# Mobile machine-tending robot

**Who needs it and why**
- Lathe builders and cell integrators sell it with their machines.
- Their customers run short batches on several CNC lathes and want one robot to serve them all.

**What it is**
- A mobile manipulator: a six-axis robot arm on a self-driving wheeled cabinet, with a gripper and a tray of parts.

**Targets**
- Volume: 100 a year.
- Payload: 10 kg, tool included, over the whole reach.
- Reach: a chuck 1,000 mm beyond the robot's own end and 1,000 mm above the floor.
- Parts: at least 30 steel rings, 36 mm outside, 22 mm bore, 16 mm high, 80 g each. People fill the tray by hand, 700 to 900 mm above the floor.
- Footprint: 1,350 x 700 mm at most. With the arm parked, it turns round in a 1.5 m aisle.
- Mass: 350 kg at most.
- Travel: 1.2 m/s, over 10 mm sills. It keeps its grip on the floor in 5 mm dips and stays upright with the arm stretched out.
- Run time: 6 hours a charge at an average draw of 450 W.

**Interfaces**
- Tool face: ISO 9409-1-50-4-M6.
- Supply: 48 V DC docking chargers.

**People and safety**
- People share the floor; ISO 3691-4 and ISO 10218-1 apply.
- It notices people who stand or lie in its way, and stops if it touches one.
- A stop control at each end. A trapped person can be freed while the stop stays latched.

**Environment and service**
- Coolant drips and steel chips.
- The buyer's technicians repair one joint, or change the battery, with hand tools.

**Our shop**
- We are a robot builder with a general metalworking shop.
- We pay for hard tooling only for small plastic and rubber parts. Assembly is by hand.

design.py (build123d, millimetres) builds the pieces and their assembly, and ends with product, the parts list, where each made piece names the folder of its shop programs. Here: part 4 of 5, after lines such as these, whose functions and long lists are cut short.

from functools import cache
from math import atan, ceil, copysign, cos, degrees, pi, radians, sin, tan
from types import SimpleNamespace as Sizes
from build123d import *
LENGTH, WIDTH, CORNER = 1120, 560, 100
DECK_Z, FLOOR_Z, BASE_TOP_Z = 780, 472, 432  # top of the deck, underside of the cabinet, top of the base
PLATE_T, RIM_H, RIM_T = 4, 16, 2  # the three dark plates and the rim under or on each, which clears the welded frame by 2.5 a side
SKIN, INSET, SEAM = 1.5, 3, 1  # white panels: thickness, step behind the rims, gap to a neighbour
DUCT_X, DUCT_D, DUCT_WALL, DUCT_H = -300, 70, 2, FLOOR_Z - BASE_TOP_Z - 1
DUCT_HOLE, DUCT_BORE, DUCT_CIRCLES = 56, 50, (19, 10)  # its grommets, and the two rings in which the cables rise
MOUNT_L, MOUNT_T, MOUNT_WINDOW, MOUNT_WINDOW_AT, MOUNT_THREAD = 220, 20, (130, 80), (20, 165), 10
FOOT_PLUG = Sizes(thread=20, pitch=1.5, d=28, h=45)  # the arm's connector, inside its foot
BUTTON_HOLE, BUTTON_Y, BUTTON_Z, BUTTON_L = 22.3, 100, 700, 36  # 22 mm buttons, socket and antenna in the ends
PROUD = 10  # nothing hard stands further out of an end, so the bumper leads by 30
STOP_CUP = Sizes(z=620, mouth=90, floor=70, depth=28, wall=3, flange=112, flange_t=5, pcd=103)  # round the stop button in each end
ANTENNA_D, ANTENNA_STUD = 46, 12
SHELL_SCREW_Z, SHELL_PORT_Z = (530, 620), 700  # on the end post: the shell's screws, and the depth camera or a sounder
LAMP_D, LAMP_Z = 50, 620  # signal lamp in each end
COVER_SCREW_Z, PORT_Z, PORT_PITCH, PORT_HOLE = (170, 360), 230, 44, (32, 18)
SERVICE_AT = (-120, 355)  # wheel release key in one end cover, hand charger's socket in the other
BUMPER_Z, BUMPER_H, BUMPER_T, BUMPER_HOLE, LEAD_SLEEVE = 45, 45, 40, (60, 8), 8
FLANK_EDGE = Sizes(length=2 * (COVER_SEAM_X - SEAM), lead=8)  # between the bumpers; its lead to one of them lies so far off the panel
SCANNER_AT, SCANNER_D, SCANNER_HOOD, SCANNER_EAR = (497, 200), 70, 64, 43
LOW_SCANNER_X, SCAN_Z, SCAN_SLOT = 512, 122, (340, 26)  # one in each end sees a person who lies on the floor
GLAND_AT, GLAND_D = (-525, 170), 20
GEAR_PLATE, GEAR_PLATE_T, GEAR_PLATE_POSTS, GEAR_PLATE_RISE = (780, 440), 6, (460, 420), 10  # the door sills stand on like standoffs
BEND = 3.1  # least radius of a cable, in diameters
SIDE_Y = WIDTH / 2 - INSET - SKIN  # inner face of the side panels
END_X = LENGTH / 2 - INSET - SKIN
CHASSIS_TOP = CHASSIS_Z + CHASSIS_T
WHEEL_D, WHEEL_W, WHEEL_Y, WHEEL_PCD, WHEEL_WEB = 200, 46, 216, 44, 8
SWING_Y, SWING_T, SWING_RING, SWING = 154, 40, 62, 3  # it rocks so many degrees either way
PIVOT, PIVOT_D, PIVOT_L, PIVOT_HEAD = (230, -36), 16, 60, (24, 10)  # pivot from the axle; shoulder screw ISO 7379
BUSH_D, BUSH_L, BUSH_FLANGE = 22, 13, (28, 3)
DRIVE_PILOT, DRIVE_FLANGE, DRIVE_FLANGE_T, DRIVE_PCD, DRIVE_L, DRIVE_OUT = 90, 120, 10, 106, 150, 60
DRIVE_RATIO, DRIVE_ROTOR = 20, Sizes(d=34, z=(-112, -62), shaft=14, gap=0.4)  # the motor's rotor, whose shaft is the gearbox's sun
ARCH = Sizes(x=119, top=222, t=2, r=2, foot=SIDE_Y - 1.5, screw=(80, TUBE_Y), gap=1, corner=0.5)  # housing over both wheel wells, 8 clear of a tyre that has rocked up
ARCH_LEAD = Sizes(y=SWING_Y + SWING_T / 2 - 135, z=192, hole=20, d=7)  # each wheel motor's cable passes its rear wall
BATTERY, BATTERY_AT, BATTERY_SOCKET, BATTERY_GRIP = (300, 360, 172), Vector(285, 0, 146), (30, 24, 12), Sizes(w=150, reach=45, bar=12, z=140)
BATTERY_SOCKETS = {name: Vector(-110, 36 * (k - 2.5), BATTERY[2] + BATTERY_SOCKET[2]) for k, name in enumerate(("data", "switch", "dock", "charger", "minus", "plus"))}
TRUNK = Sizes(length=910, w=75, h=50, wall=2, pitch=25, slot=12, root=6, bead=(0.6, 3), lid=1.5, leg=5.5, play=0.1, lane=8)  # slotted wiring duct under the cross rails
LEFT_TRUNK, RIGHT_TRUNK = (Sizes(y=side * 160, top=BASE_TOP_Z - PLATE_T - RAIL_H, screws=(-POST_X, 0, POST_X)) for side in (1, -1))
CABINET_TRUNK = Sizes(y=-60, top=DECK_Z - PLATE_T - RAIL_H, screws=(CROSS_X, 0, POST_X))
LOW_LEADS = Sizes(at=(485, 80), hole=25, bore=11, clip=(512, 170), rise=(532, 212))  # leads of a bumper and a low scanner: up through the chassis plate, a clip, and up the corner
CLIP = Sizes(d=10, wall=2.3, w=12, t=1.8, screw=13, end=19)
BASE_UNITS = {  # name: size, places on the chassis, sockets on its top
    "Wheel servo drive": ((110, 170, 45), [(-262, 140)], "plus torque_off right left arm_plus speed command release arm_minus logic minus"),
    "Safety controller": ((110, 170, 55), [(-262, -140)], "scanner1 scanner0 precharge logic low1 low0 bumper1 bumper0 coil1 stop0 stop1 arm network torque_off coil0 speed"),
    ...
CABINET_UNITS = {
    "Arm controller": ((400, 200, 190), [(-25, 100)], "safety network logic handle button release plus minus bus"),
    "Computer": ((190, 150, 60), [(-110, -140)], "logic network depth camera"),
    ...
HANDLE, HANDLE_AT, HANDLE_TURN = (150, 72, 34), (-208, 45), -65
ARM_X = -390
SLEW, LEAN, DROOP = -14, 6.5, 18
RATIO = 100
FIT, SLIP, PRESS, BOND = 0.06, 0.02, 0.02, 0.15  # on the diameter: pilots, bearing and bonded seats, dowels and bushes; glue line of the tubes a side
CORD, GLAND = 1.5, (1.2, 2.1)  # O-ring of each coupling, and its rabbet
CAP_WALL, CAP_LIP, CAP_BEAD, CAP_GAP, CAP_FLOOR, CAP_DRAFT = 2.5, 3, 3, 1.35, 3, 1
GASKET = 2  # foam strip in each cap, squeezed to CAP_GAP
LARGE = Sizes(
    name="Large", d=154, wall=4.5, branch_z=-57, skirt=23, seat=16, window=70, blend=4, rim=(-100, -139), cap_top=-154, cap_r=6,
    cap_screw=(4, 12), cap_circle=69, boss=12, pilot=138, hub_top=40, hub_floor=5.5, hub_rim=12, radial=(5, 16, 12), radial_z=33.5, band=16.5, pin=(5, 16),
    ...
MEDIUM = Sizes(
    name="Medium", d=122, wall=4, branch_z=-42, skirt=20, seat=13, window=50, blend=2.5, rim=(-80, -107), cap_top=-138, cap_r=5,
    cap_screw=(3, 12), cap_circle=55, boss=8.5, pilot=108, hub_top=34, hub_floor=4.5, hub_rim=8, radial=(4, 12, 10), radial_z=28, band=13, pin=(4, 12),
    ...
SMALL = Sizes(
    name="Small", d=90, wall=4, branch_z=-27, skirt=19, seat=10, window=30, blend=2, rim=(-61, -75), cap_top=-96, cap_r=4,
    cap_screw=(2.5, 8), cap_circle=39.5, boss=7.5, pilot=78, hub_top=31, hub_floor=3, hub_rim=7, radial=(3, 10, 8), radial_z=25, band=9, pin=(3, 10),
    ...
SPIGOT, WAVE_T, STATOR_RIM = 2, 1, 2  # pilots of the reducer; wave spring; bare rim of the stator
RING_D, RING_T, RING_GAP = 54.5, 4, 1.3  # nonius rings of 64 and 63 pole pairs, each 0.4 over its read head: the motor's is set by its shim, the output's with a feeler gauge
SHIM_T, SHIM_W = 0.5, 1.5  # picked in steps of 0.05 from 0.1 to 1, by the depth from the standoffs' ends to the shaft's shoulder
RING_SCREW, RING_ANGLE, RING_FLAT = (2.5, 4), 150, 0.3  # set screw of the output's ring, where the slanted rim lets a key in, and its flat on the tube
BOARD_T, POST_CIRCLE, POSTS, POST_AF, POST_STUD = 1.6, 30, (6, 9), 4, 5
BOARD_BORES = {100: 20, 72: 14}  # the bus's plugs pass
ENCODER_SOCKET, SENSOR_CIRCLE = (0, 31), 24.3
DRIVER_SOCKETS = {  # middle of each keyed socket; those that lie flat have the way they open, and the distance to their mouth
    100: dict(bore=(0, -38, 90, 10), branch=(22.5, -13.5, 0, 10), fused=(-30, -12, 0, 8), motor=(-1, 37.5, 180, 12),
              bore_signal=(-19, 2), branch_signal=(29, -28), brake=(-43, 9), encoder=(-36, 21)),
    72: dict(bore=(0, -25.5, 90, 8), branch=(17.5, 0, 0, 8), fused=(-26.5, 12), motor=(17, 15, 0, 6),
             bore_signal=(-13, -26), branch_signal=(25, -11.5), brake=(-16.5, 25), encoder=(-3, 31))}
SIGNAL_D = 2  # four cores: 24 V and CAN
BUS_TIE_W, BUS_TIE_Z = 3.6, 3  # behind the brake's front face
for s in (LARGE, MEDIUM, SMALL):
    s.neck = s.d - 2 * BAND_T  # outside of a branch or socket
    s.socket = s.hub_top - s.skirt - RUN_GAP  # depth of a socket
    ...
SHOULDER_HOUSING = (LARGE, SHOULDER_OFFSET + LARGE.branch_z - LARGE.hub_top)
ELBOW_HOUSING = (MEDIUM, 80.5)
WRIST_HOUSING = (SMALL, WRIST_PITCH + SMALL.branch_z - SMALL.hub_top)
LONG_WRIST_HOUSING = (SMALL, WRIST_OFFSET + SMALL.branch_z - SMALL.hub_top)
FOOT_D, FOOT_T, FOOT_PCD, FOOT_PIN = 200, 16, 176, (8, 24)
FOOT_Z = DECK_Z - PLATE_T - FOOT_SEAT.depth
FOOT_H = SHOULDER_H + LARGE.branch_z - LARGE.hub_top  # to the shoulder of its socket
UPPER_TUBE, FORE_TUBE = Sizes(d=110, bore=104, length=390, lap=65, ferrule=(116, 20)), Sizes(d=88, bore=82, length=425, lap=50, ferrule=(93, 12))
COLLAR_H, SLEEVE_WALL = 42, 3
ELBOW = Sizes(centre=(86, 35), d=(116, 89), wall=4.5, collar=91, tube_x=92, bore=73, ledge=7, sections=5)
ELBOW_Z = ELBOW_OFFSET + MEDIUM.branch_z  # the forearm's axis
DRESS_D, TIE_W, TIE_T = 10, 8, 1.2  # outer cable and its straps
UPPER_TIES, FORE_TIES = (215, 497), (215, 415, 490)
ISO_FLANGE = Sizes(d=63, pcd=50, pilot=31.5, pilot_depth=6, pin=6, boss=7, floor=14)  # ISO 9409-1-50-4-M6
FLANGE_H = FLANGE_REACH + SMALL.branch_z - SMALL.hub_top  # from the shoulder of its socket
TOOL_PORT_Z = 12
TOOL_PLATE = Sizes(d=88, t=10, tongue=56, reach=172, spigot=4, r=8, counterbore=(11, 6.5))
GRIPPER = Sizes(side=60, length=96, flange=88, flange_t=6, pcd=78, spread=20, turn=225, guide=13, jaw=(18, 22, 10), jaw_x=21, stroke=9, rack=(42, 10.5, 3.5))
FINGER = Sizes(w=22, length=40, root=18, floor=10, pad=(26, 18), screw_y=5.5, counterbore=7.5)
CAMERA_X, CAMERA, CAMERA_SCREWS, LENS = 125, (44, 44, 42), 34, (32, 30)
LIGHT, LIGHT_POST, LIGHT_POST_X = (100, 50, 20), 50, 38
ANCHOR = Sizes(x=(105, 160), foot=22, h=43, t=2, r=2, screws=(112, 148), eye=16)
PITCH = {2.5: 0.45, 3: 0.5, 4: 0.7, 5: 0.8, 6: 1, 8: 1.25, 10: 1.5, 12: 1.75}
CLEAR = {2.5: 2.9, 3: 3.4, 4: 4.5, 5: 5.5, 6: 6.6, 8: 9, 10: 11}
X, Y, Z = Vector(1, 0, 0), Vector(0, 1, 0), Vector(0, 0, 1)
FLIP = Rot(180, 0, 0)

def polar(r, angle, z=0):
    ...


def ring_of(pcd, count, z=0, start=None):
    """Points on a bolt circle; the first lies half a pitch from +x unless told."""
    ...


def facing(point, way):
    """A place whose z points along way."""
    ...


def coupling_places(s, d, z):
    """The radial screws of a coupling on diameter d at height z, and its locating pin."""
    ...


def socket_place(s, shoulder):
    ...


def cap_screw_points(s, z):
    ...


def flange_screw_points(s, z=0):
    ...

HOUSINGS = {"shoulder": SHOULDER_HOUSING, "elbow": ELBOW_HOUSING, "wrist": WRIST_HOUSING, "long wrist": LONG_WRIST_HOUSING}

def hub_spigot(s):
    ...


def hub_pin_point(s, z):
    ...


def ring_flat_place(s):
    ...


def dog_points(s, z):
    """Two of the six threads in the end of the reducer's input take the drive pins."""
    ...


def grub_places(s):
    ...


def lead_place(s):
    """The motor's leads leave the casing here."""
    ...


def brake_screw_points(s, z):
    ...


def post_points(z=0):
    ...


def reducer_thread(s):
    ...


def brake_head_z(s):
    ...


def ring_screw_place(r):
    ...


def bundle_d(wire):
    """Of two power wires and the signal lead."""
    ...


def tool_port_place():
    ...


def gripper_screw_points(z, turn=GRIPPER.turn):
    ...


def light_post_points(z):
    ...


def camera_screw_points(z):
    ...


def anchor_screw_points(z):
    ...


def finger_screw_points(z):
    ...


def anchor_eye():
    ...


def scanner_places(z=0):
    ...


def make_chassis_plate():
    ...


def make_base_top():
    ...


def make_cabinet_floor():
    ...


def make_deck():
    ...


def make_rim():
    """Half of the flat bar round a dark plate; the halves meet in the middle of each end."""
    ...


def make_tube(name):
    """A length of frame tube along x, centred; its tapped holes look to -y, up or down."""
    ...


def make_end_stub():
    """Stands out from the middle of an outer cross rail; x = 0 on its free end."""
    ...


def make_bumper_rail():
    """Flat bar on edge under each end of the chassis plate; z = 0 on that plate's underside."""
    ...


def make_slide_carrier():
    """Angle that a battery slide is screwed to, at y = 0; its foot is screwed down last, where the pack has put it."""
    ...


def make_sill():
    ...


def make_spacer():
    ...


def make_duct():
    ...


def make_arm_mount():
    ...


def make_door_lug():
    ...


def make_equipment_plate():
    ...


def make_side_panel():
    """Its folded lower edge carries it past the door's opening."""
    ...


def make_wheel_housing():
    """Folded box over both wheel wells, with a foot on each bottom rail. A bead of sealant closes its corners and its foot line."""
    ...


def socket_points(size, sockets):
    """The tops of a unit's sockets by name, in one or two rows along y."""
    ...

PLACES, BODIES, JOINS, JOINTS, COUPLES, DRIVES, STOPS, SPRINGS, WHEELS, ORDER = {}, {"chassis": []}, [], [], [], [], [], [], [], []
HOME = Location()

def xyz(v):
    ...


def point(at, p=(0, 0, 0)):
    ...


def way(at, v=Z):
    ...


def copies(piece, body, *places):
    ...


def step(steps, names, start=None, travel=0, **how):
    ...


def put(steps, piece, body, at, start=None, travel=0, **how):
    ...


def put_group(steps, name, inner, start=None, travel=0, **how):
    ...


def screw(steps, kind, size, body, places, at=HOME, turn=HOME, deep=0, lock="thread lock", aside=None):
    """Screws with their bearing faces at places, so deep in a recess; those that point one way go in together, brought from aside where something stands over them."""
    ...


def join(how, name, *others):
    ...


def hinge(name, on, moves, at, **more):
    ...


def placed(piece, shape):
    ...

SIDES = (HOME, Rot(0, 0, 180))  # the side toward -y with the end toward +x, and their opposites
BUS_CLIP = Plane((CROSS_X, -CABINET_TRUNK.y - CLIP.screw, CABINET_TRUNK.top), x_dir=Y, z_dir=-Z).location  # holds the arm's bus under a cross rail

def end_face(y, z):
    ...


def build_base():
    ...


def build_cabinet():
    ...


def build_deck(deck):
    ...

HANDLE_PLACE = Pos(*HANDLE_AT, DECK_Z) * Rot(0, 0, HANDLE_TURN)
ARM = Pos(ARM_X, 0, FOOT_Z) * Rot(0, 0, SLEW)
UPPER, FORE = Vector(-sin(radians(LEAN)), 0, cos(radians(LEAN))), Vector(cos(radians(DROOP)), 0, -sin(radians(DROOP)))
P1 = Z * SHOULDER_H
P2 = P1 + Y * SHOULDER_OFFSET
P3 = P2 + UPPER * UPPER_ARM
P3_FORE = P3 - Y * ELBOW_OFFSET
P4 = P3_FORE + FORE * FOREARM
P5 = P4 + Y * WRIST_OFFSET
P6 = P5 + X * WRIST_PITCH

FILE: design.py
def joint_frame(s, centre, axis, branch):
    return ARM * Plane(centre - axis * s.branch_z, x_dir=branch, z_dir=axis).location


J1, J2, J3 = joint_frame(LARGE, P1, -Z, Y), joint_frame(LARGE, P2, -Y, UPPER), joint_frame(MEDIUM, P3, -Y, -UPPER)
J4, J5, J6 = joint_frame(SMALL, P4, Y, -FORE), joint_frame(SMALL, P5, X, -Y), joint_frame(SMALL, P6, -Z, -X)
FOOT = Pos(ARM_X, 0, FOOT_Z)
ELBOW_AT = joint_frame(MEDIUM, P3, -Y, FORE)
FLANGE = joint_frame(SMALL, P6, -Z, X) * Pos(0, 0, SMALL.hub_top)
TOOL = FLANGE * Pos(0, 0, FLANGE_H)
GRIP = TOOL * Pos(0, 0, TOOL_PLATE.t) * Rot(0, 0, GRIPPER.turn)
AXES = [  # housing's frame and body; the socket that sits on its hub, and that one's body; which of the two moves; degrees a second; its angle as drawn
    Sizes(name="base", s=LARGE, housing="Shoulder housing", at=J1, case="shoulder", socket=FOOT * Pos(0, 0, FOOT_H), out="chassis", carried=True, speed=150, angle=SLEW),
    Sizes(name="shoulder", s=LARGE, housing="Shoulder housing", at=J2, case="upper arm", socket=J1 * socket_place(*SHOULDER_HOUSING), out="shoulder", carried=True, speed=150, angle=-LEAN),
    Sizes(name="elbow", s=MEDIUM, housing="Elbow housing", at=J3, case="upper arm", socket=ELBOW_AT * hub_spigot(MEDIUM), out="forearm", carried=False, speed=180, angle=-90 - LEAN - DROOP),
    Sizes(name="wrist 1", s=SMALL, housing="Wrist housing", at=J4, case="forearm", socket=J5 * socket_place(*LONG_WRIST_HOUSING), out="wrist 1", carried=False, speed=230, angle=-DROOP),
    Sizes(name="wrist 2", s=SMALL, housing="Long wrist housing", at=J5, case="wrist 1", socket=J6 * socket_place(*WRIST_HOUSING), out="wrist 2", carried=False, speed=230, angle=-90),
    Sizes(name="wrist 3", s=SMALL, housing="Wrist housing", at=J6, case="wrist 2", socket=FLANGE * FLIP, out="hand", carried=False, speed=230, angle=0),
]


def build_drive(axis, hub_at):
    """Reducer, motor and brake as one cartridge; all of it goes on from the rear, and its leads lie back along the axis as it enters the housing."""
    s, at, case, rotor, n, rear = axis.s, axis.at, axis.case, f"{axis.name} rotor", axis.s.name, -way(axis.at)
    steps, shaft_steps, casing_steps = [], [], []
    _, output, cam = step(steps, copies(f"{n} reducer", case, at) + copies(f"{n} reducer output", axis.out, hub_at) + copies(f"{n} reducer input", rotor, at))
    step(steps, copies("Drive pin M{}x{}".format(*s.dog), rotor, *[at * Pos(p) * FLIP for p in dog_points(s, s.input_z - s.dog[2])]), rear, s.dog[1])
    shaft = put(shaft_steps, f"{n} rotor shaft", rotor, at)
    magnets = put(shaft_steps, f"{n} motor rotor", rotor, at, rear, 70)
    put_group(steps, f"{axis.name} shaft", shaft_steps, rear, 15)
    screw(steps, "ISO4026", (s.grub, s.grub), rotor, grub_places(s), at)
    casing = put(casing_steps, f"{n} motor casing", case, at)
    stator = put(casing_steps, f"{n} motor stator", case, at, -rear, 50)
    put_group(steps, f"{axis.name} casing", casing_steps, rear, 90)
    screw(steps, "ISO4762", s.casing_screws, case, ring_of(s.casing_pcd, s.casing_screws[2], -s.depth - s.casing_flange), at, FLIP)
    inner, _ = step(steps, copies(f"{n} bearing inner ring", rotor, at) + copies(f"{n} bearing outer ring", case, at), rear, 40)
    put(steps, f"{n} wave spring", case, at, rear, 35)
    axis.brake, disc = step(steps, copies(f"{n} brake", case, at) + copies(f"{n} brake disc", rotor, at), rear, 30)
    screw(steps, "ISO4762", s.brake_screw, case, brake_screw_points(s, brake_head_z(s)), at, FLIP)
    step(steps, copies("Encoder standoff", case, *[at * Pos(p) * FLIP for p in post_points(s.brake_z)]), rear, 10)
    put(steps, f"{n} ring shim", rotor, at, rear, 10)
    ring = put(steps, f"{n} motor encoder ring", rotor, at * Pos(0, 0, s.ring_z[0]), rear, 10)
    _, steady = step(steps, copies(f"{n} tube bearing inner ring", axis.out, at) + copies(f"{n} tube bearing outer ring", rotor, at), rear, 10)
    join("glue", shaft, magnets, ring, steady)
    dowel = put(steps, "Dowel {}x{}".format(*s.pin), axis.out, hub_at * Pos(hub_pin_point(s, s.out_z + s.hub_floor - s.pin[1])), -rear, s.pin[1])
    join("glue", output, dowel)  # slipped in with retaining compound: a press would dent the crossed rollers
    join("glue", casing, stator)
    join("press", shaft, inner, disc)
    parent, child = (axis.out, case) if axis.carried else (case, axis.out)
    hinge(axis.name, parent, child, at * (FLIP if axis.carried else HOME), range=[-360 - axis.angle, 360 - axis.angle])
    hinge(rotor, case, rotor, at)
    COUPLES.append({"follows": rotor, "drive": axis.name, "ratio": -RATIO, "between": [cam, output], "unit": True})
    DRIVES.append({"joint": axis.name, "by": [stator, magnets], "rated": s.rated, "peak": s.peak, "speed": axis.speed, "brake": True})
    return steps


def build_joint(axis, start):
    s, at, case, n, front = axis.s, axis.at, axis.case, axis.s.name, way(axis.at)
    steps, hub_steps, hub_at = [], [], axis.socket * hub_spigot(axis.s).inverse()
    housing = put(steps, axis.housing, case, at)
    put_group(steps, f"{axis.name} drive", build_drive(axis, hub_at), front, s.skirt - s.driver_z + 5)
    screw(steps, "ISO4762", s.flange_screws, case, flange_screw_points(s, s.flange_t), at)
    join("press", housing, put(steps, f"{n} joint seal", case, at, front, 20))
    axis.hub = put(hub_steps, f"{n} hub", axis.out, hub_at)
    tube = put(hub_steps, f"{n} output tube", axis.out, at, -front, 15)
    put_group(steps, f"{axis.name} output", hub_steps, front, s.out_z - s.ring_z[1] + 5)
    screw(steps, "ISO4762", s.out_screws, axis.out, ring_of(s.out_pcd, s.out_screws[2], s.out_z + s.hub_floor), hub_at, lock="12.9, thread lock")
    fit_o_ring(steps, s, axis.out, axis.socket)
    join("press", tube, axis.hub)
    join("tie", put(steps, f"{n} bus tie", case, at * Pos(0, 0, s.back[1] - BUS_TIE_Z), in_place="tied"), axis.brake)
    put(steps, "Encoder board", case, at * Pos(0, 0, s.encoder_z) * FLIP, -front, 40)
    step(steps, copies("Driver standoff", case, *[at * Pos(p) * FLIP for p in post_points(s.encoder_z - BOARD_T)]), -front, 10)
    ring_at = at * Pos(0, 0, s.ring_z[1])
    put(steps, f"{n} output encoder ring", axis.out, ring_at, -front, 40)
    screw(steps, "ISO4026", RING_SCREW, axis.out, [ring_flat_place(s) * Pos(0, 0, RING_SCREW[1])], at, deep=RING_D / 2)
    board_steps = []
    put(board_steps, "Wrist driver board" if s is SMALL else "Arm driver board", case, at * Pos(0, 0, s.driver_z) * FLIP)
    put(board_steps, f"{n} bus bush", case, at * Pos(0, 0, s.driver_z - BOARD_T / 2), -front, 10)
    put_group(steps, f"{axis.name} driver", board_steps, -front, 30)
    screw(steps, "ISO4762", (2.5, 8), case, post_points(s.driver_z - BOARD_T), at, FLIP)
    put_group(ORDER, f"{axis.name} joint", steps, start, 30)


def fit_o_ring(steps, s, body, socket):
    put(steps, f"{s.name} O-ring", body, socket * Pos(0, 0, GLAND[1] / 2), in_place="opened")  # stretched over the spigot's end


def couple(s, body, socket, spigot):
    """A pin in a slot clocks the socket on its spigot, a ring of radial screws holds it, and a band covers them.

    Thread lock seals the screws' holes. To part the coupling, the pin is driven on into the hollow spigot.
    """
    screws, (pin,) = coupling_places(s, s.neck, s.screw_in)
    join("press", spigot, put(ORDER, f"Dowel {s.pin[0]}x{s.pin[1]}", body, socket * pin * Pos(0, 0, -s.pin[1] - 0.3), way(socket * pin), s.pin[1] + 2))
    screw(ORDER, "ISO10642", s.radial, body, screws, socket)
    put(ORDER, f"{s.name} band", body, socket * Pos(0, 0, s.socket), in_place="opened")  # it goes on before the two meet, and is then slid over the heads


def build_link(name, body, tube, first, start, last, last_at, s):
    """A carbon tube bonded between two fittings in a jig. first: the piece and its place; start: where the tube begins."""
    steps, along = [], way(start)
    root = put(steps, first[0], body, first[1])
    carbon = put(steps, f"{name} tube", body, start, along, tube.lap + 5)
    ferrules = [put(steps, f"{name} ferrule", body, start * Pos(0, 0, z), along, tube.length - z + 5) for z in (0, tube.length - tube.ferrule[1])]
    sleeve = put(steps, last, body, last_at, along, tube.lap + 5)
    fit_o_ring(steps, s, body, last_at)
    join("glue", carbon, root, sleeve, *ferrules)
    return steps, root, sleeve, carbon


def build_arm():
    base, shoulder, elbow, wrist_1, wrist_2, wrist_3 = AXES
    join("press", "Arm mounting plate-1", *step(ORDER, copies("Dowel {}x{}".format(*FOOT_PIN), "chassis", *[FOOT * Pos(p) for p in ring_of(FOOT_PCD, 2, -FOOT_PIN[1] / 2, 0)]), Z, 20))
    put(ORDER, "Arm foot", "chassis", FOOT, Z, 20)
    screw(ORDER, "ISO4762", (10, 35), "chassis", ring_of(FOOT_PCD, 4, FOOT_T), FOOT)
    for axis in (base, shoulder):
        build_joint(axis, -way(axis.at))
        couple(LARGE, axis.out, axis.socket, axis.hub)
    low, high = J2 * socket_place(*SHOULDER_HOUSING), J3 * socket_place(*ELBOW_HOUSING)
    steps, collar, sleeve, upper_tube = build_link("Upper arm", "upper arm", UPPER_TUBE, ("Shoulder collar", low), low * Pos(0, 0, COLLAR_H), "Upper arm sleeve", high, MEDIUM)
    fit_o_ring(steps, LARGE, "upper arm", low)
    put_group(ORDER, "upper link", steps, way(low), 30)
    couple(LARGE, "upper arm", low, collar)
    build_joint(elbow, way(low))
    couple(MEDIUM, "upper arm", high, sleeve)
    far, start = J4 * socket_place(*WRIST_HOUSING), ELBOW_AT * facing((ELBOW.tube_x, 0, ELBOW_Z), X)
    steps, _, sleeve, fore_tube = build_link("Forearm", "forearm", FORE_TUBE, ("Elbow bend", ELBOW_AT), start, "Forearm sleeve", far, SMALL)
    put_group(ORDER, "fore link", steps, way(J3), 30)
    couple(MEDIUM, "forearm", elbow.socket, elbow.hub)
    build_joint(wrist_1, way(start))
    couple(SMALL, "forearm", far, sleeve)
    for axis, before in ((wrist_2, wrist_1), (wrist_3, wrist_2)):
        build_joint(axis, way(before.at))
        couple(SMALL, before.out, before.socket, before.hub)
    put(ORDER, "Tool flange", "hand", FLANGE, -Z, 20)
    couple(SMALL, "hand", wrist_3.socket, wrist_3.hub)
    put(ORDER, "Tool socket", "hand", FLANGE * tool_port_place(), way(FLANGE, Y), 10)
    for axis in AXES:
        steps = []
        cap = put(steps, f"{axis.s.name} cap", axis.case, axis.at)
        join("glue", cap, put(steps, f"{axis.s.name} cap gasket", axis.case, axis.at, way(axis.at), 60))
        put_group(ORDER, f"{axis.name} cap", steps, -way(axis.at), 60)
        screw(ORDER, "ISO4762", axis.s.cap_screw, axis.case, cap_screw_points(axis.s, axis.s.boss_z - CAP_FLOOR), axis.at, FLIP, axis.s.boss_z - axis.s.cap_top, "nylon patch")
    for piece, body, tube, root, along, side, marks in (("Upper arm strap", "upper arm", upper_tube, P2, UPPER, UPPER.cross(Y), UPPER_TIES), ("Forearm strap", "forearm", fore_tube, P3_FORE, FORE, FORE.cross(Y), FORE_TIES)):
        for mark in marks:
            join("tie", put(ORDER, piece, body, ARM * Plane(root + along * mark, x_dir=side, z_dir=along).location, in_place="tied"), tube)


def build_tool():
    t, g, steps = TOOL_PLATE.t, GRIPPER, []
    plate = put(steps, "Tool plate", "hand", TOOL)
    join("press", plate, put(steps, "Dowel 6x16", "hand", TOOL * Pos(ISO_FLANGE.pcd / 2, 0, -8), Z, 15))
    put(steps, "Camera", "hand", TOOL * Pos(CAMERA_X, 0, t), -Z, 10)
    screw(steps, "ISO4762", (3, 16), "hand", camera_screw_points(0), TOOL, FLIP)
    put(steps, "Cable anchor", "hand", TOOL * FLIP, Z, 10)
    screw(steps, "ISO4762", (4, 10), "hand", anchor_screw_points(-ANCHOR.t), TOOL, FLIP)
    put(steps, "Grommet", "hand", TOOL * FLIP * facing((anchor_eye()[0], (ANCHOR.foot + ANCHOR.t) / 2, anchor_eye()[1]), Y), way(TOOL * FLIP, Y), 15)
    step(steps, copies("Light post", "hand", *[TOOL * Pos(p) for p in light_post_points(t)]), -Z, 10)
    put(steps, "Ring light", "hand", TOOL * Pos(CAMERA_X, 0, t + LIGHT_POST), -Z, 30)
    screw(steps, "ISO4762", (4, 10), "hand", light_post_points(t + LIGHT_POST + 4), TOOL)
    put_group(ORDER, "tool plate", steps, -Z, 15)
    screw(ORDER, "ISO4762", (6, 16), "hand", ring_of(ISO_FLANGE.pcd, 4, t - TOOL_PLATE.counterbore[1]), TOOL, deep=7)
    jaws = [GRIP * Rot(0, 0, turn) * Pos(g.jaw_x, 0, g.length + 4) for turn in (0, 180)]
    case, first, second = step(ORDER, copies("Gripper", "hand", GRIP) + copies("Gripper jaw", "first jaw", jaws[0]) + copies("Gripper jaw", "second jaw", jaws[1]), -Z, 10)
    screw(ORDER, "ISO4762", (5, 16), "hand", gripper_screw_points(g.flange_t, 0), GRIP, deep=g.length)
    for name, body, at in (("grip", "first jaw", jaws[0]), ("second jaw", "second jaw", jaws[1])):
        put(ORDER, "Gripper finger", body, at, -Z, 10)
        screw(ORDER, "ISO4762", (4, 16), body, finger_screw_points(FINGER.floor), at, deep=FINGER.length)
        JOINTS.append({"name": name, "type": "slide", "on": "hand", "moves": body, "at": xyz(at.position), "axis": xyz(way(at, X)), "range": [-g.stroke, g.stroke]})
    COUPLES.append({"follows": "second jaw", "drive": "grip", "ratio": 1, "between": [second, first], "unit": True})
    DRIVES.append({"joint": "grip", "by": [case, first], "rated": 300, "peak": 300, "speed": 50, "brake": True})


# ================================================================ cables
def route(d, *legs, finish="black rubber", radius=None):
    """A cable through corners, which are rounded. Each leg is (body, frame, points)."""
    corners = [(body, point(at, p)) for body, at, points in legs for p in points]
    runs = [b[1] - a[1] for a, b in zip(corners, corners[1:])]
    through = [[corners[0][0], corners[0][1], runs[0].normalized()]]
    for k, (body, corner) in enumerate(corners[1:-1]):
        before, after = runs[k], runs[k + 1]
        cut = min((radius or BEND * d) * tan(radians(before.get_angle(after)) / 2), before.length / (2 if k else 1), after.length / (2 if k < len(runs) - 2 else 1))
        through += [[body, corner - before.normalized() * cut, before.normalized()], [body, corner + after.normalized() * cut, after.normalized()]]
    through.append([corners[-1][0], corners[-1][1], runs[-1].normalized()])
    through = [b for a, b in zip([None] + through, through) if a is None or (a[1] - b[1]).length > 0.5]
    return {"d": d, "finish": finish, "through": [[body, xyz(p), xyz(heading)] for body, p, heading in through]}


def off_board(s, socket, to, pole=0):
    """From a plug of the driver board to where its lead turns down past the board; pole: -1 or 1 for the two wires of a power plug."""
    x, y, *flat = DRIVER_SOCKETS[s.board][socket]
    face = s.driver_z - BOARD_T  # the plugs on the leads are left out
    if flat:
        return [Vector(x, y, face - 3) + polar(flat[1], flat[0]) + polar(pole * flat[1] / 3, flat[0] + 90), level(to, face - s.arch)]
    return [Vector(x, y, face), Vector(x, y, face - s.arch), level(to, face - s.arch)]


def in_bundle(wire, pole):
    """Where a power wire, or for pole 0 the signal lead, lies in the bus."""
    return polar(0.58 * wire, 180 + 120 * pole)


def bore_leg(axis, pole, socket="bore", back=False):
    s, place = axis.s, in_bundle(axis.s.wires[0], pole)
    points = off_board(s, socket if pole else "bore_signal", place, pole) + [place + Z * s.hub_top]
    return (axis.case, axis.at, points[::-1] if back else points)


def branch_leg(axis, pole, back=False):
    s, wire = axis.s, axis.s.wires[1]
    tied = X * (s.brake[0] + bundle_d(wire)) / 2 + in_bundle(wire, pole)
    edge = X * (s.board / 2 + 0.75 * wire) + in_bundle(wire, pole)
    points = off_board(s, "branch" if pole else "branch_signal", edge, pole) + [level(tied, s.back[1] - BUS_TIE_Z - BUS_TIE_W), level(tied, s.branch_z + in_bundle(wire, pole).X)]
    return (axis.case, axis.at, points[::-1] if back else points)


def joint_leads(axis):
    """The brake's lead leaves its rear face, so that the cartridge passes the reducer's seat."""
    s = axis.s
    r, behind, between = min(s.d / 2 - s.wall - 2.5, s.board / 2 + 12), s.brake_z - 4, s.encoder_z - BOARD_T - 5
    brake, encoder = (Vector(*DRIVER_SOCKETS[s.board][socket]).normalized() for socket in ("brake", "encoder"))
    motor, root, plug = polar(r, s.lead_angle, lead_place(s).position.Z), brake * (s.brake[0] / 2 - 2.5), Vector(*ENCODER_SOCKET)
    return [route(d, (axis.case, axis.at, off_board(s, socket, points[0]) + points), finish=finish) for socket, d, finish, points in (
        ("motor", s.lead, "red plastic", [motor, polar(s.stator / 2 - STATOR_RIM - 1, s.lead_angle, motor.Z)]),
        ("brake", 1.2, "blue plastic", [level(brake * r, behind), level(root, behind), level(root, s.brake_z)]),
        ("encoder", 1.2, "white plastic", [level(encoder * r, between), level(plug, between), level(plug, s.encoder_z - BOARD_T)]))]


def socket(unit, name, copy=0):
    units, z = (BASE_UNITS, CHASSIS_TOP) if unit in BASE_UNITS else (CABINET_UNITS, FLOOR_Z + PLATE_T + GEAR_PLATE_RISE + GEAR_PLATE_T)
    size, places, sockets = units[unit]
    return socket_points(size, sockets)[name] + Vector(*places[copy], z)


def level(p, z):
    return Vector(p.X, p.Y, z)


def wire(d, *points, finish="black rubber"):
    return route(d, ("chassis", HOME, points), finish=finish)


def jumper(d, a, b, z, finish="black rubber"):
    return wire(d, a, level(a, z), level(b, z), b, finish=finish)


def duct(place, z):
    """Twelve places in the riser's outer ring."""
    return polar(DUCT_CIRCLES[0], 30 * place, z) + X * DUCT_X if place < 12 else polar(DUCT_CIRCLES[1], 60 * place, z) + X * DUCT_X


def to_duct(a, z, place):
    """From a socket in the base to the foot of the riser."""
    return [a, level(a, z), duct(place, z)]


def lane_z(trunk, row):
    return trunk.top - TRUNK.root - 5 - row * TRUNK.lane


def branch(d, trunk, lane, points, shift):
    """From a socket, or along points, to a lane of a trunking: by its open end, or by the slot that lies so many from the nearest."""
    turn, is_socket = 2 * BEND * d, isinstance(points, Vector)
    points = [points] if is_socket else list(points)
    last = points[-1]
    if abs(last.X) > TRUNK.length / 2:
        return points + [level(last, lane.Z)] * (abs(lane.Z - last.Z) > turn) + [lane + X * copysign(TRUNK.length / 2 + turn / 2, last.X)]
    x = TRUNK.pitch * (round(last.X / TRUNK.pitch) + shift)
    mouth = Vector(x, trunk.y + copysign(TRUNK.w / 2 + turn / 2 + (lane.Z - trunk.top + TRUNK.h) / 3, last.Y - trunk.y), lane.Z)
    if last.Z < trunk.top - TRUNK.h - turn:
        return points + [last + Z * turn] * is_socket + [mouth - Z * turn, mouth, lane + X * x]
    return points + [level(last, lane.Z)] * (last.Z != lane.Z) + [mouth] * (x != last.X) + [lane + X * x]


def laid(d, trunk, column, row, start, end, shifts=(0, 0)):
    """The corners of a lead that lies in a trunking; columns count outward from its middle, and rows down from its back."""
    # where leads lie over one another they are drawn crossing
    lane = Vector(0, trunk.y + copysign(TRUNK.lane, trunk.y) * column, lane_z(trunk, row))
    return branch(d, trunk, lane, start, shifts[0]) + branch(d, trunk, lane, end, shifts[1])[::-1]


def trunked(d, *run, finish="black rubber"):
    return wire(d, *laid(d, *run), finish=finish)


def laid_to_duct(d, trunk, column, row, start, place, shift=0):
    return laid(d, trunk, column, row, start, [duct(place, lane_z(trunk, row))], (0, shift))


def laid_across(d, trunk, column, row, start, x, end, shift=0):
    """It changes to the base's other trunking at x."""
    middle, other = [Vector(x, 0, lane_z(trunk, row))], RIGHT_TRUNK if trunk is LEFT_TRUNK else LEFT_TRUNK
    return laid(d, trunk, column, row, start, middle)[:-1] + laid(d, other, column, row, middle, end, (0, shift))[1:]


def riser(d, below, column, row, end, shifts=(0, 0), finish="black rubber"):
    """From the foot of the riser, where the corners below end, through the cabinet's trunking."""
    return wire(d, *below, *laid(d, CABINET_TRUNK, column, row, [level(below[-1], FLOOR_Z + 50)], end, shifts), finish=finish)


def battery_socket(name):
    return BATTERY_SOCKETS[name] + BATTERY_AT


def inward(p, reach):
    """A lead that leaves a fitting in an end."""
    return [p, p - X * copysign(reach, p.X)]


def port_lead(side, z, reach=45):
    return inward(point(side, (END_X + SKIN - LEAD_SLEEVE, PORT_HOLE[0], z)), reach)


def button_lead(side, y, z, reach=25, depth=BUTTON_L):
    return inward(point(side * end_face(y, z), (0, 0, -depth)), reach)


def scanner_lead(k, port):
    """Of a scanner in the slot between base and cabinet; port: 1 for its safety outputs, -1 for its data."""
    return [point(scanner_places(BASE_TOP_Z - PLATE_T - 50)[k], (15, 8 * port, -down)) for down in (0, 28)]

def low_lead(k, port):
    """Of a low scanner, or for port 0 of the bumper: behind the bumper's rail to the grommet, through the clip, and to the corner where it rises."""
    place, z = polar(2.7, 90 + 120 * port), BUMPER_Z + BUMPER_H / 2
    scanner, sleeve = X * LOW_SCANNER_X + Z * z, Vector(END_X + SKIN - LEAD_SLEEVE, BUMPER_HOLE[0], z)
    start = [scanner + polar(SCANNER_D / 2 + out, 125 + 10 * port) for out in (0, 12)] if port else inward(sleeve, 25)
    hole, clip = Vector(*LOW_LEADS.at) + place, Vector(*LOW_LEADS.clip, CHASSIS_TOP + CLIP.d / 2 + CLIP.wall) + Vector(place.X, 0, place.Y)
    corners = [level(hole, z), level(hole, CHASSIS_TOP + 22), clip - Y * 25, clip + Y * 14, level(Vector(*LOW_LEADS.rise) + place, clip.Z)]
    return [point(SIDES[k], p) for p in start + corners]


def power_cables():
    """The red cores pass the fuse and both contactors; the black ones return past them."""
    red, fuse, drive, arm, contactor, precharge, release = "red plastic", "Fuse holder", "Wheel servo drive", "Arm controller", "Contactor", "Precharge relay", "Release relay"
    cables = [trunked(8, LEFT_TRUNK, 0, 1, battery_socket("plus"), socket(fuse, "plus"), (0, -1), finish=red), jumper(8, socket(fuse, "out"), socket(contactor, "in"), 215, red),
              jumper(8, socket(contactor, "out"), socket(contactor, "in", 1), 215, red), jumper(8, socket(contactor, "out", 1), socket(drive, "plus"), 235, red),
              jumper(3, socket(contactor, "tap"), socket(precharge, "in"), 245, red), jumper(3, socket(precharge, "out"), socket(contactor, "tap", 1), 200, red),
              riser(8, to_duct(socket(drive, "arm_plus"), 262, 1), 0, 0, socket(arm, "plus"), (0, -2), red), riser(8, to_duct(socket(drive, "arm_minus"), 272, 2), 1, 0, socket(arm, "minus"), (0, -3)),
              jumper(8, socket(fuse, "return"), socket(drive, "minus"), 195), trunked(8, LEFT_TRUNK, 1, 0, battery_socket("minus"), socket(fuse, "minus")),
              riser(3, to_duct(socket(fuse, "release"), 292, 14), -3, 3, socket(release, "in"), (-2, 0), red), trunked(3, CABINET_TRUNK, -3, 2, socket(release, "out"), socket(arm, "release"), (1, 4), finish=red),
              riser(7, to_duct(socket(fuse, "converter"), 283, 5), 0, 2, socket("Converter", "in"), (-2, 0)),  # two cores, as are the leads for charging and of 24 V
              trunked(10, RIGHT_TRUNK, 2, 0, battery_socket("dock"), port_lead(SIDES[1], PORT_Z, 50)),
              trunked(7, LEFT_TRUNK, -1, 1, battery_socket("charger"), button_lead(SIDES[1], *SERVICE_AT, 12), (-1, 0))]
    for hand, sign in (("left", 1), ("right", -1)):
        start, motor = socket(drive, hand), Vector(0, sign * ARCH_LEAD.y, WHEEL_D / 2 + 38)
        wall = Vector(-ARCH.x, motor.Y, ARCH_LEAD.z)
        cables.append(route(ARCH_LEAD.d, ("chassis", HOME, [start, level(start, wall.Z), wall - X * 30, wall + X * 10]), (f"{hand} swing arm", HOME, [level(motor, wall.Z), motor])))
    return cables


def logic_cables():
    """24 V, each unit from a fuse of its own."""
    fuses = "Branch fuses"
    cables = [jumper(5, socket("Converter", "out"), socket(fuses, "in"), 575), jumper(4, socket(fuses, "switch"), socket("Network switch", "logic"), 562)]
    for fuse, unit, column, row, shifts in (("navigation", "Navigation controller", 3, 3, (0, 0)), ("computer", "Computer", 2, 3, (-1, 0)), ("arm", "Arm controller", -2, 1, (0, 2))):
        cables.append(trunked(4, CABINET_TRUNK, column, row, socket(fuses, fuse), socket(unit, "logic"), shifts))
    for fuse, unit, low, place, column, shift in (("safety", "Safety controller", 290, 10, -2, 1), ("wheels", "Wheel servo drive", 310, 11, -1, 2)):
        cables.append(riser(4, to_duct(socket(unit, "logic"), low, place), column, 3, socket(fuses, fuse), (0, shift)))
    return cables


def safety_cables():
    yellow, safety, drive, arm = "yellow plastic", "Safety controller", "Wheel servo drive", "Arm controller"
    front, rear = (button_lead(side, -BUTTON_Y, STOP_CUP.z, 45, BUTTON_L + STOP_CUP.depth) for side in SIDES)
    signal, coil, relay = *(button_lead(SIDES[0], BUTTON_Y + y, BUTTON_Z) for y in (-4, 4)), socket("Release relay", "coil")
    cables = [riser(4, to_duct(socket(safety, "stop0"), 305, 8), 3, 2, front, (-1, -2), yellow),
              wire(4, *to_duct(socket(safety, "stop1"), 310, 4), duct(4, FLOOR_Z + 50), *rear[::-1], finish=yellow),
              riser(4, to_duct(socket(safety, "arm"), 297, 0), -3, 1, socket(arm, "safety"), (1, 0), yellow),
              jumper(4, socket(safety, "torque_off"), socket(drive, "torque_off"), 205, yellow), jumper(4, socket(safety, "speed"), socket(drive, "speed"), 200, yellow),
              jumper(4, socket(safety, "coil0"), socket("Contactor", "coil"), 255), jumper(4, socket(safety, "coil1"), socket("Contactor", "coil", 1), 205),
              jumper(3, socket(safety, "precharge"), socket("Precharge relay", "coil"), 190),
              wire(4, *laid_across(4, RIGHT_TRUNK, -2, 2, button_lead(SIDES[0], *SERVICE_AT), -50, socket(drive, "release"))),
              trunked(4, CABINET_TRUNK, -1, 1, signal, socket(arm, "button"), (0, 3)), wire(3, *coil, relay + Z * 40, relay)]
    for k, (name, d) in enumerate((("scanner", 5), ("low", 5), ("bumper", 4))):
        ahead, behind = (scanner_lead(end, 1) if name == "scanner" else low_lead(end, int(name == "low")) for end in (0, 1))
        cables.append(wire(d, *laid_across(d, LEFT_TRUNK, k - 2, 3, ahead, -75 - TRUNK.pitch * k, socket(safety, f"{name}0"), 1 - k)))
        cables.append(trunked(d, RIGHT_TRUNK, 1 + k, 2, behind, socket(safety, f"{name}1"), (0, -1 - k)))
    y, z = -SIDE_Y - SKIN - FLANK_EDGE.lead, BUMPER_Z + BUMPER_H / 2
    links = [wire(4, *[point(side, (x, y, z)) for x in (FLANK_EDGE.length / 2, LENGTH / 2 - CORNER + 5)]) for side in SIDES]  # from each flank's edge to a bumper's end
    return cables + links


def signal_cables():
    blue, arm, navigation, switch, up = "blue plastic", "Arm controller", "Navigation controller", "Network switch", CABINET_TRUNK
    power = button_lead(SIDES[1], -BUTTON_Y, BUTTON_Z, 45)
    cables = [wire(3, *laid_to_duct(3, RIGHT_TRUNK, -3, 1, battery_socket("switch"), 3, 1), duct(3, FLOOR_Z + 50), *power[::-1]),
              riser(4, laid_to_duct(4, RIGHT_TRUNK, 0, 2, battery_socket("data"), 7), 1, 3, socket(navigation, "battery"), (-2, -1)),
              riser(4, to_duct(socket("Wheel servo drive", "command"), 250, 6), 0, 3, socket(navigation, "wheels"), (-2, -2)),
              riser(5, to_duct(socket("Safety controller", "network"), 314, 9), 2, 2, socket(switch, "safety"), (0, 0), blue),
              trunked(5, up, 2, 1, socket(switch, "computer"), socket("Computer", "network"), (-2, 0), finish=blue), jumper(5, socket(switch, "navigation"), socket(navigation, "network"), 620, blue),
              trunked(5, up, 0, 1, socket(switch, "arm"), socket(arm, "network"), (-1, 1), finish=blue),
              trunked(5, up, 1, 1, port_lead(SIDES[0], SHELL_PORT_Z), socket("Computer", "depth"), (0, 1), finish=blue),
              trunked(3, up, 3, 1, button_lead(SIDES[0], -BUTTON_Y, BUTTON_Z, 45, ANTENNA_STUD), socket(navigation, "antenna")),
              trunked(6, up, -1, 0, button_lead(SIDES[1], BUTTON_Y, BUTTON_Z, 20), socket(arm, "handle"), (0, -1))]
    for k, (trunk, side) in enumerate(zip((LEFT_TRUNK, RIGHT_TRUNK), SIDES)):
        for n, (name, lead) in enumerate((("scanner", scanner_lead(k, -1)), ("low", low_lead(k, -1)))):
            below = laid_to_duct(5, trunk, 1 + n, 3, lead, 12 + 3 * k + n, n - k)
            cables.append(riser(5, below, (2, 3, 1, -1)[2 * k + n], (0, 0, 2, 2)[2 * k + n], socket(switch, f"{name}{k}"), (-1 - n - k, 1 + n), blue))
        cables.append(trunked(3, up, -2 - k, 0, button_lead(side, BUTTON_Y, LAMP_Z), socket(navigation, f"lamp{k}"), (0, 1 - 2 * k)))
    return cables + [riser(3, laid_to_duct(3, LEFT_TRUNK, 3, 2, port_lead(SIDES[0], PORT_Z), 17, -1), -2, 2, socket(navigation, "sounder0"), (-3, 2)),
                     trunked(3, up, 3, 1, port_lead(SIDES[1], SHELL_PORT_Z), socket(navigation, "sounder1"), (0, -2))]


def arm_cables():
    """The bus is two loose power wires and a signal lead, which twist in the bores."""
    base, shoulder, elbow, wrist_1, wrist_2, wrist_3 = AXES
    (thin, thick), cables = MEDIUM.wires, []
    for pole, finish in ((1, "red plastic"), (-1, "black plastic"), (0, "grey plastic")):
        start, foot = socket("Arm controller", "bus") + in_bundle(thick, pole), point(FOOT, in_bundle(thick, pole))
        clipped = [point(BUS_CLIP, (in_bundle(thick, pole).Y, along, CLIP.d / 2 + CLIP.wall + in_bundle(thick, pole).X)) for along in (25, -25)]
        hops = [(thick, ("chassis", HOME, [start, level(start, clipped[0].Z), *clipped, level(foot, clipped[0].Z), foot - Z * MOUNT_T])),
                (thick, ("chassis", J1, [in_bundle(thick, pole) + Z * (LARGE.hub_top + FOOT_H - FOOT_PLUG.h)]), bore_leg(base, pole, back=True)),
                (thick, branch_leg(base, pole), bore_leg(shoulder, pole, back=True)), (thick, branch_leg(shoulder, pole), branch_leg(elbow, pole, True)),
                (thin, bore_leg(elbow, pole, "fused"), ("forearm", ELBOW_AT, [in_bundle(thin, pole) + Z * ELBOW_Z]), branch_leg(wrist_1, pole, True)),
                (thin, bore_leg(wrist_1, pole), branch_leg(wrist_2, pole, True)), (thin, bore_leg(wrist_2, pole), branch_leg(wrist_3, pole, True))]
        cables += [route(d if pole else SIGNAL_D, *legs, finish=finish) for d, *legs in hops]
    for d, plug, x, lean in ((2.5, "fused", 1, 3), (SIGNAL_D, "bore_signal", -1.25, 0)):  # to the tool socket: 48 V, laid between two capacitors, and CAN
        start, turn, bore = off_board(SMALL, plug, -X * x)
        cables.append(route(d, (wrist_3.case, wrist_3.at, [start, turn - Y * lean, bore]), ("hand", FLANGE, [(x, 0, TOOL_PORT_Z), (x, SMALL.neck / 2 - 6, TOOL_PORT_Z)])))
    return cables + [lead for axis in AXES for lead in joint_leads(axis)]


def outer_cables():
    lying, back, top = DECK_Z + DRESS_D / 2, UPPER.cross(Y) * (UPPER_TUBE.d / 2 + DRESS_D / 2 + 0.5), FORE.cross(Y) * (FORE_TUBE.d / 2 + DRESS_D / 2 + 0.5)
    gland, eye, computer, t = Vector(*GLAND_AT), Vector(anchor_eye()[0], 0, -anchor_eye()[1]), socket("Computer", "camera"), TOOL_PLATE.t
    coil = [(-540, 60, 0), (-530, -110, 0), (-440, -125, 0), (-380, -245, 0), (-245, -215, 0), (-250, -105, 0), (-410, -115, 11), (-410, -215, 11), (-270, -225, 11), (-225, -100, 11),
            (-330, -95, 22), (-385, -190, 22), (-280, -205, 22), (-265, -110, 25), (-370, -105, 34), (-500, -100, 22)]
    wrist_loop = [P4 + Vector(*p) for p in ((-10, -4, 74), (85, 10, 62), (105, 65, 105), (40, 95, 125), (-25, 110, 85), (-10, 200, 60))]  # slack for the three wrists
    dress = route(DRESS_D, ("chassis", HOME, [computer, level(computer, 630), (-400, -100, 630), level(gland, 660), level(gland, 850), (-540, 105, 850)] + [(x, y, lying + z) for x, y, z in coil] + [(-515, 20, lying + 35)]),
                  ("shoulder", ARM, [(-115, 70, 180)]), ("upper arm", ARM, [P2 + UPPER * 170 + back, P2 + UPPER * 510 + back, P3 + Vector(-135, -10, 0), P3 + Vector(-100, -60, 66)]),
                  ("forearm", ARM, [P3_FORE + Vector(10, 0, 70), P3_FORE + FORE * 160 + top, P3_FORE + FORE * 500 + top, wrist_loop[0]]),
                  ("wrist 1", ARM, wrist_loop[1:]), ("wrist 2", ARM, [P6 + Vector(-20, 120, 50), P6 + Vector(170, 105, 20)]),
                  ("hand", TOOL, [eye + Vector(50, -85, -5), eye - Y * 40, eye + Y * 58, (eye.X - 10, 58, t + 22), (eye.X - 10, CAMERA[1] / 2, t + 22)]), radius=70)
    grip_socket, port = point(TOOL.inverse() * GRIP, (0, GRIPPER.side / 2 + 10, 45)), Vector(0, SMALL.neck / 2 + 9, TOOL_PORT_Z - FLANGE_H)
    handle, plug = point(HANDLE_PLACE, (HANDLE[0] / 2, 0, 8)), point(SIDES[1] * end_face(BUTTON_Y, BUTTON_Z), Z * PROUD)
    return [dress,  # while it is fitted, the controller keeps the base and wrist 3 within 180 degrees of this pose, and the other joints within 130
            route(4, ("hand", TOOL, [port, port + Y * 20, (52, 55, 20), (56, -22, 30), grip_socket + Vector(14, -14, 0), grip_socket])),
            route(3, ("hand", TOOL, [(CAMERA_X - CAMERA[0] / 2, 12, t + 15), (CAMERA_X - 38, 22, t + 15), (CAMERA_X - 38, 22, t + LIGHT_POST)]), finish="yellow plastic"),
            route(6, ("chassis", HOME, [handle, point(HANDLE_PLACE, (HANDLE[0] / 2 + 50, 0, 3)), (-190, -130, DECK_Z + 3), (-250, -60, DECK_Z + 3), (-285, 110, DECK_Z + 3), (-400, 135, DECK_Z + 3.5), (-500, 115, DECK_Z + 3.5),
                                        (-580, 115, DECK_Z + 3.5), (-585, 70, 570), (-595, -60, 570), plug - X * 26, plug]), radius=25)]


# ================================================================ what each piece is
STEEL, SHEET, ALUMINIUM = "mild steel S235", "steel DC01", "aluminium 6061-T6"
CASTING = "aluminium A356"  # brought to T6 before it is machined
CASTOR_NAME = "heavy-duty swivel castor for guided vehicles, top plate 100 x 85, 75 x 32 antistatic polyurethane (under 10 megohm), offset 24, 200 kg"
WHEEL_DRIVE_NAME = f"wheel drive: brushless servo motor 48 V 400 W 1.27 N m 3000 rpm, planetary gearbox {DRIVE_RATIO}:1, encoder, brake 1.5 N m 24 V"
HANDLE_NAME = "control handle 24 V with start, reset and two-channel stop keys and a holding magnet"
SCANNER_NAME = "safety laser scanner 270 degrees, 24 V 4 W, with two OSSD outputs and an Ethernet port for its range data"
RELAY_NAME = "precharge relay 48 V 10 A with a 10 ohm 50 W resistor and a 5 A fuse, coil 24 V"
SLIDE_NAME = "telescopic ball slide 53 x 19 x 400, full extension, 100 kg a pair, with stops, latching shut and open"
GRIPPER_NAME = "parallel gripper with servo motor 48 V, 300 N, stroke 36, rack and pinion, encoder, brake and terminated CAN port"
MOTORS = {"Large": "750 W 2.4 N m", "Medium": "450 W 1.25 N m", "Small": "170 W 0.42 N m"}
BRAKES = {"Large": 4.5, "Medium": 2, "Small": 0.6}  # N m


def made(name, material, finish, **more):
    return {"folder": name.lower().replace(" ", "_"), "material": material, "finish": finish, **more}


def bought(name, material, finish, grams, **more):
    return {"bought": name, "material": material, "finish": finish, "grams": grams, **more}


def tapped(points, d, depth, pitch=None):
    return [{"male": False, "d": d, "pitch": pitch or PITCH[d], "from": xyz(p), "to": xyz(p + Z * depth)} for p in points]


def stud(d, z0, z1, pitch=None):
    return [{"male": True, "d": d, "pitch": pitch or PITCH[d], "from": [0, 0, z0], "to": [0, 0, z1]}]


def standoff(d, across, length, thread):
    return bought(f"hexagon standoff M{d} x {length}, male and female", "steel", "zinc steel", round(0.006 * across**2 * length, 1), threads=stud(d, 0, -thread) + tapped([Z * length], d, -min(length - 2, 10)))


def drive_pin(d, length, _):
    return bought(f"headless screw with shank M{d} x {length}, ISO 2342, with thread lock", "steel", "blackened steel", round(0.006 * d**2 * length, 1), threads=stud(d, -0.4 * length, -length))


def carbon_tube(tube):
    """Roll-wrapped prepreg, cut to length by its maker, with a glass ply in the bore against the aluminium."""
    return bought(f"carbon fibre tube {tube.d} x {tube.bore} x {tube.length}", "carbon fibre", "#3c4048 plastic", round(1.55e-3 * pi / 4 * (tube.d**2 - tube.bore**2) * tube.length))


def joint_pieces(s):
    n, g = s.name, s.grams
    reducer = f"strain wave reducer, hollow high-torque unit {s.gear} with crossed roller bearing and seals, {RATIO} to 1, {s.rated} N m, bore {s.bore}"
    motor = f"frameless torque motor {s.stator} x {s.stack}, 48 V {MOTORS[n]}"
    bearing, steady = ("thin section ball bearing {} x {} x {}".format(*size) for size in (s.bearing, s.steady))
    brake = f"spring-applied hollow shaft brake {BRAKES[n]} N m, 48 V 8 W, lead at the rear"
    outside, inside = (xyz(ring_screw_place(d / 2).position) for d in (RING_D, s.steady[0]))
    ring_thread = {"male": False, "d": RING_SCREW[0], "pitch": PITCH[RING_SCREW[0]], "from": outside, "to": inside}
    pieces = {
        "cap": made(f"{n} cap", "PC-ABS V0", "#33373f plastic"), "band": made(f"{n} band", "rubber NBR", "black rubber"), "hub": made(f"{n} hub", "aluminium 7075-T6", "aluminium"),
        "output tube": made(f"{n} output tube", "stainless steel 304", "stainless steel"), "rotor shaft": made(f"{n} rotor shaft", "alloy steel 42CrMo4", "blackened steel"),
        "motor casing": made(f"{n} motor casing", ALUMINIUM, "aluminium"), "joint seal": made(f"{n} joint seal", "rubber NBR", "black rubber"),
        "reducer": bought(reducer, "alloy steel", "grey steel", g.case, threads=tapped(ring_of(s.casing_pcd, s.casing_screws[2], -s.depth), *s.casing_screws[:2])),
        "reducer output": bought(reducer, "bearing steel", "bright steel", g.output, threads=tapped(ring_of(s.out_pcd, s.out_screws[2], s.out_z), s.out_screws[0], -reducer_thread(s))),
        "reducer input": bought(reducer, "alloy steel", "bright steel", g.input, threads=tapped(dog_points(s, s.input_z), s.dog[0], s.dog[1] - s.dog[2] + 1)),
        "motor stator": bought(motor, "laminated silicon steel", "copper", g.stack + g.winding), "motor rotor": bought(motor, "steel ring with neodymium magnets", "nickel", g.rotor),
        "bearing inner ring": bought(bearing, "bearing steel", "bright steel", 0.4 * g.bearing), "bearing outer ring": bought(bearing, "bearing steel", "bright steel", 0.6 * g.bearing),
        "tube bearing inner ring": bought(steady, "bearing steel", "bright steel", 0.1 * s.steady[0]), "tube bearing outer ring": bought(steady, "bearing steel", "bright steel", 0.16 * s.steady[0]),
        "wave spring": bought(f"wave spring washer for a bearing of {s.bearing[1]}, free height 2", "spring steel", "blackened steel", round(s.bearing[1] ** 2 / 2000, 1)),
        "brake": bought(brake, "steel", "zinc steel", g.brake, threads=tapped(post_points(s.brake_z), 2.5, POST_STUD + 1)), "brake disc": bought(brake, "steel", "brown", g.disc),
        "motor encoder ring": bought(f"magnetic nonius encoder ring {RING_D} x {s.ring_seat} x {RING_T}, 64 and 63 pole pairs on a steel carrier", "steel", "dark grey", 20),
        "ring shim": bought(f"precision shim ring {s.ring_seat} x {s.ring_seat + 2 * SHIM_W:g} x {SHIM_T}, from a set of 0.1 to 1", "stainless steel", "stainless steel", round(s.ring_seat / 54, 1)),
        "output encoder ring": bought(f"magnetic nonius encoder ring {RING_D} x {s.steady[0]} x {RING_T}, 64 and 63 pole pairs on a steel carrier, tapped for a set screw", "steel", "dark grey", 45, threads=[ring_thread]),
        "cap gasket": bought(f"self-adhesive EPDM foam strip {GASKET} x {GASKET}, {round(pi * s.d, -1) + 10:g} long", "foam", "black foam", round(s.d / 500, 1)),
        "bus bush": bought(f"slit rubber grommet for a {BOARD_BORES[s.board]} mm hole, {BOARD_BORES[s.board]} x {bundle_d(s.wires[0])}, {BOARD_T} mm panel", "rubber", "black rubber", 2, flexible=True),
        "bus tie": bought(f"cable tie {BUS_TIE_W} x 370", "PA6", "black plastic", 1.5, flexible=True),
        "O-ring": {"bought": f"ORING {s.pilot - 2 * GLAND[0]:g}x{CORD}"},
    }
    return {f"{n} {part}": entry for part, entry in pieces.items()}


def fit(d, z, size, at=HOME, **more):
    """A round face about the z of at."""
    return {"at": xyz(point(at, polar(d / 2, 5, z))), "size": size, **more}


def seat(r, z, place):
    """A plane face square to z."""
    return {"at": xyz(polar(r, 5, z)), "place": place}


def radial_holes(s, at, d, size):
    """The screw holes of one half of a coupling, which must draw its faces together."""
    return [{"at": xyz(point(at * place, -Z * 3)), "d": size, "position": 0.1} for place in coupling_places(s, d, s.screw_in)[0]]


def tolerances():
    """Limits are about the size as drawn, which has its clearance or press in it."""
    fits = {"Tool flange": [fit(ISO_FLANGE.pilot, FLANGE_H - ISO_FLANGE.pilot_depth / 2, "H7"), fit(SMALL.pilot, -1, "H8"),
                            fit(ISO_FLANGE.pin, FLANGE_H - ISO_FLANGE.floor / 2, "H7", Pos(ISO_FLANGE.pcd / 2, 0))],
            "Arm foot": [fit(LARGE.pilot, FOOT_H + 1, "H8")], "Elbow bend": [fit(MEDIUM.pilot, MEDIUM.hub_top - 1, "H8")],
            "Swing arm": [fit(DRIVE_PILOT, SWING_T / 2, "H8"), fit(BUSH_D, SWING_T / 2, "H7", Pos(*PIVOT))]}
    for name, s in (("Shoulder collar", LARGE), ("Upper arm sleeve", MEDIUM), ("Forearm sleeve", SMALL)):
        fits[name] = [fit(s.pilot - FIT, s.socket - 1, "js7"), *radial_holes(s, HOME, s.pilot, s.radial[0])]
    sockets = [("Arm foot", LARGE, Pos(0, 0, FOOT_H)), ("Elbow bend", MEDIUM, hub_spigot(MEDIUM)), ("Tool flange", SMALL, FLIP)]
    for name, (s, shoulder) in HOUSINGS.items():
        fits[f"{name.capitalize()} housing"] = [fit(s.body, -s.seat / 2, "H8"), fit(s.pilot, 1, "H8", socket_place(s, shoulder))]
        sockets.append((f"{name.capitalize()} housing", s, socket_place(s, shoulder)))
    for s in (LARGE, MEDIUM, SMALL):
        bearing_z, steady_z, stack_z = s.bearing_z + s.bearing[2] / 2, s.ring_z[0] + s.steady[2] / 2, s.stack_z - s.stack / 2
        fits[f"{s.name} hub"] = [fit(s.tube_seat, s.out_z + 1, "JS6"), fit(s.pilot - FIT, s.out_z + 1, "js7"), fit(s.input + 8 - FIT, s.out_z - 0.7, "js7")]
        fits[f"{s.name} output tube"] = [fit(s.tube_seat + s.press, s.out_z + 1, "js6"), fit(s.steady[0] - SLIP, steady_z, "js6")]
        fits[f"{s.name} rotor shaft"] = [fit(s.bearing[0], bearing_z, "js6", ra=0.8), fit(s.input_d + SLIP, s.input_z + 0.5, "JS7"), fit(s.brake_seat + s.press, s.back[1] - 5, "js6"),
                                         fit(s.rotor - 2 * SLIP, stack_z, "js7"), fit(s.ring_seat - 2 * SLIP, steady_z, "js7"), fit(s.steady[1] + SLIP, steady_z, "JS7")]
        fits[f"{s.name} motor casing"] = [fit(s.bearing[1], bearing_z, "H7", ra=0.8), fit(s.stator + 2 * SLIP, stack_z, "JS7")]
        fits[f"{s.name} rotor shaft"] += [seat(s.input_d / 2 - 1, s.input_z, 0.05), seat((s.ring_seat + s.brake_seat) / 4, s.shim_z, 0.05)]  # the shim takes up the rest
        fits[f"{s.name} motor casing"] += [seat(s.casing_pcd / 2, -s.depth, 0.05), seat(s.casing / 2 - 2, s.back[1], 0.05)]
        fits[f"{s.name} hub"] += radial_holes(s, hub_spigot(s), s.pilot, s.radial[0])
    for name, s, at in sockets:
        fits[name] += radial_holes(s, at, s.neck, CLEAR[s.radial[0]])
    return {name: {"general": "ISO 2768-mK", "features": features} for name, features in fits.items()}


if __name__ == "__main__":
    build_base()
    deck = build_cabinet()
    build_arm()
    build_tool()
    build_deck(deck)
    assembly = Compound(children=[
        *placed("Chassis plate", make_chassis_plate()),  # Chassis plate
        *placed("Bottom rail", make_tube("Bottom rail")),  # Bottom rail
        *placed("Base post", make_tube("Base post")),  # Base post
        *placed("Base top rail", make_tube("Base top rail")),  # Base top rail
        *placed("Cross rail", make_tube("Cross rail")),  # Cross rail
        *placed("Floor beam", make_tube("Floor beam")),  # Floor beam
        *placed("Slide carrier", make_slide_carrier()),  # Slide carrier
        *placed("Wheel housing", make_wheel_housing()),  # Wheel housing
        *placed("Bumper rail", make_bumper_rail()),  # Bumper rail
        *placed("End stub", make_end_stub()),  # End stub
        *placed("Cabinet post", make_tube("Cabinet post")),  # Cabinet post
        *placed("Cabinet end post", make_tube("Cabinet end post")),  # Cabinet end post
        *placed("Cabinet rail", make_tube("Cabinet rail")),  # Cabinet rail
        *placed("Base top", make_base_top()),  # Base top
        *placed("Cabinet floor", make_cabinet_floor()),  # Cabinet floor
        *placed("Deck", make_deck()),  # Deck
        *placed("Rim", make_rim()),  # Rim
        *placed("Cabinet spacer", make_spacer()),  # Cabinet spacer
        *placed("Cable duct", make_duct()),  # Cable duct
        *placed("Cabinet sill", make_sill()),  # Cabinet sill
        *placed("Door lug", make_door_lug()),  # Door lug
        *placed("Door rest", make_tube("Door rest")),  # Door rest
        *placed("Arm mounting plate", make_arm_mount()),  # Arm mounting plate
        *placed("Equipment plate", make_equipment_plate()),  # Equipment plate
        *placed("Base side panel", make_side_panel()),  # Base side panel
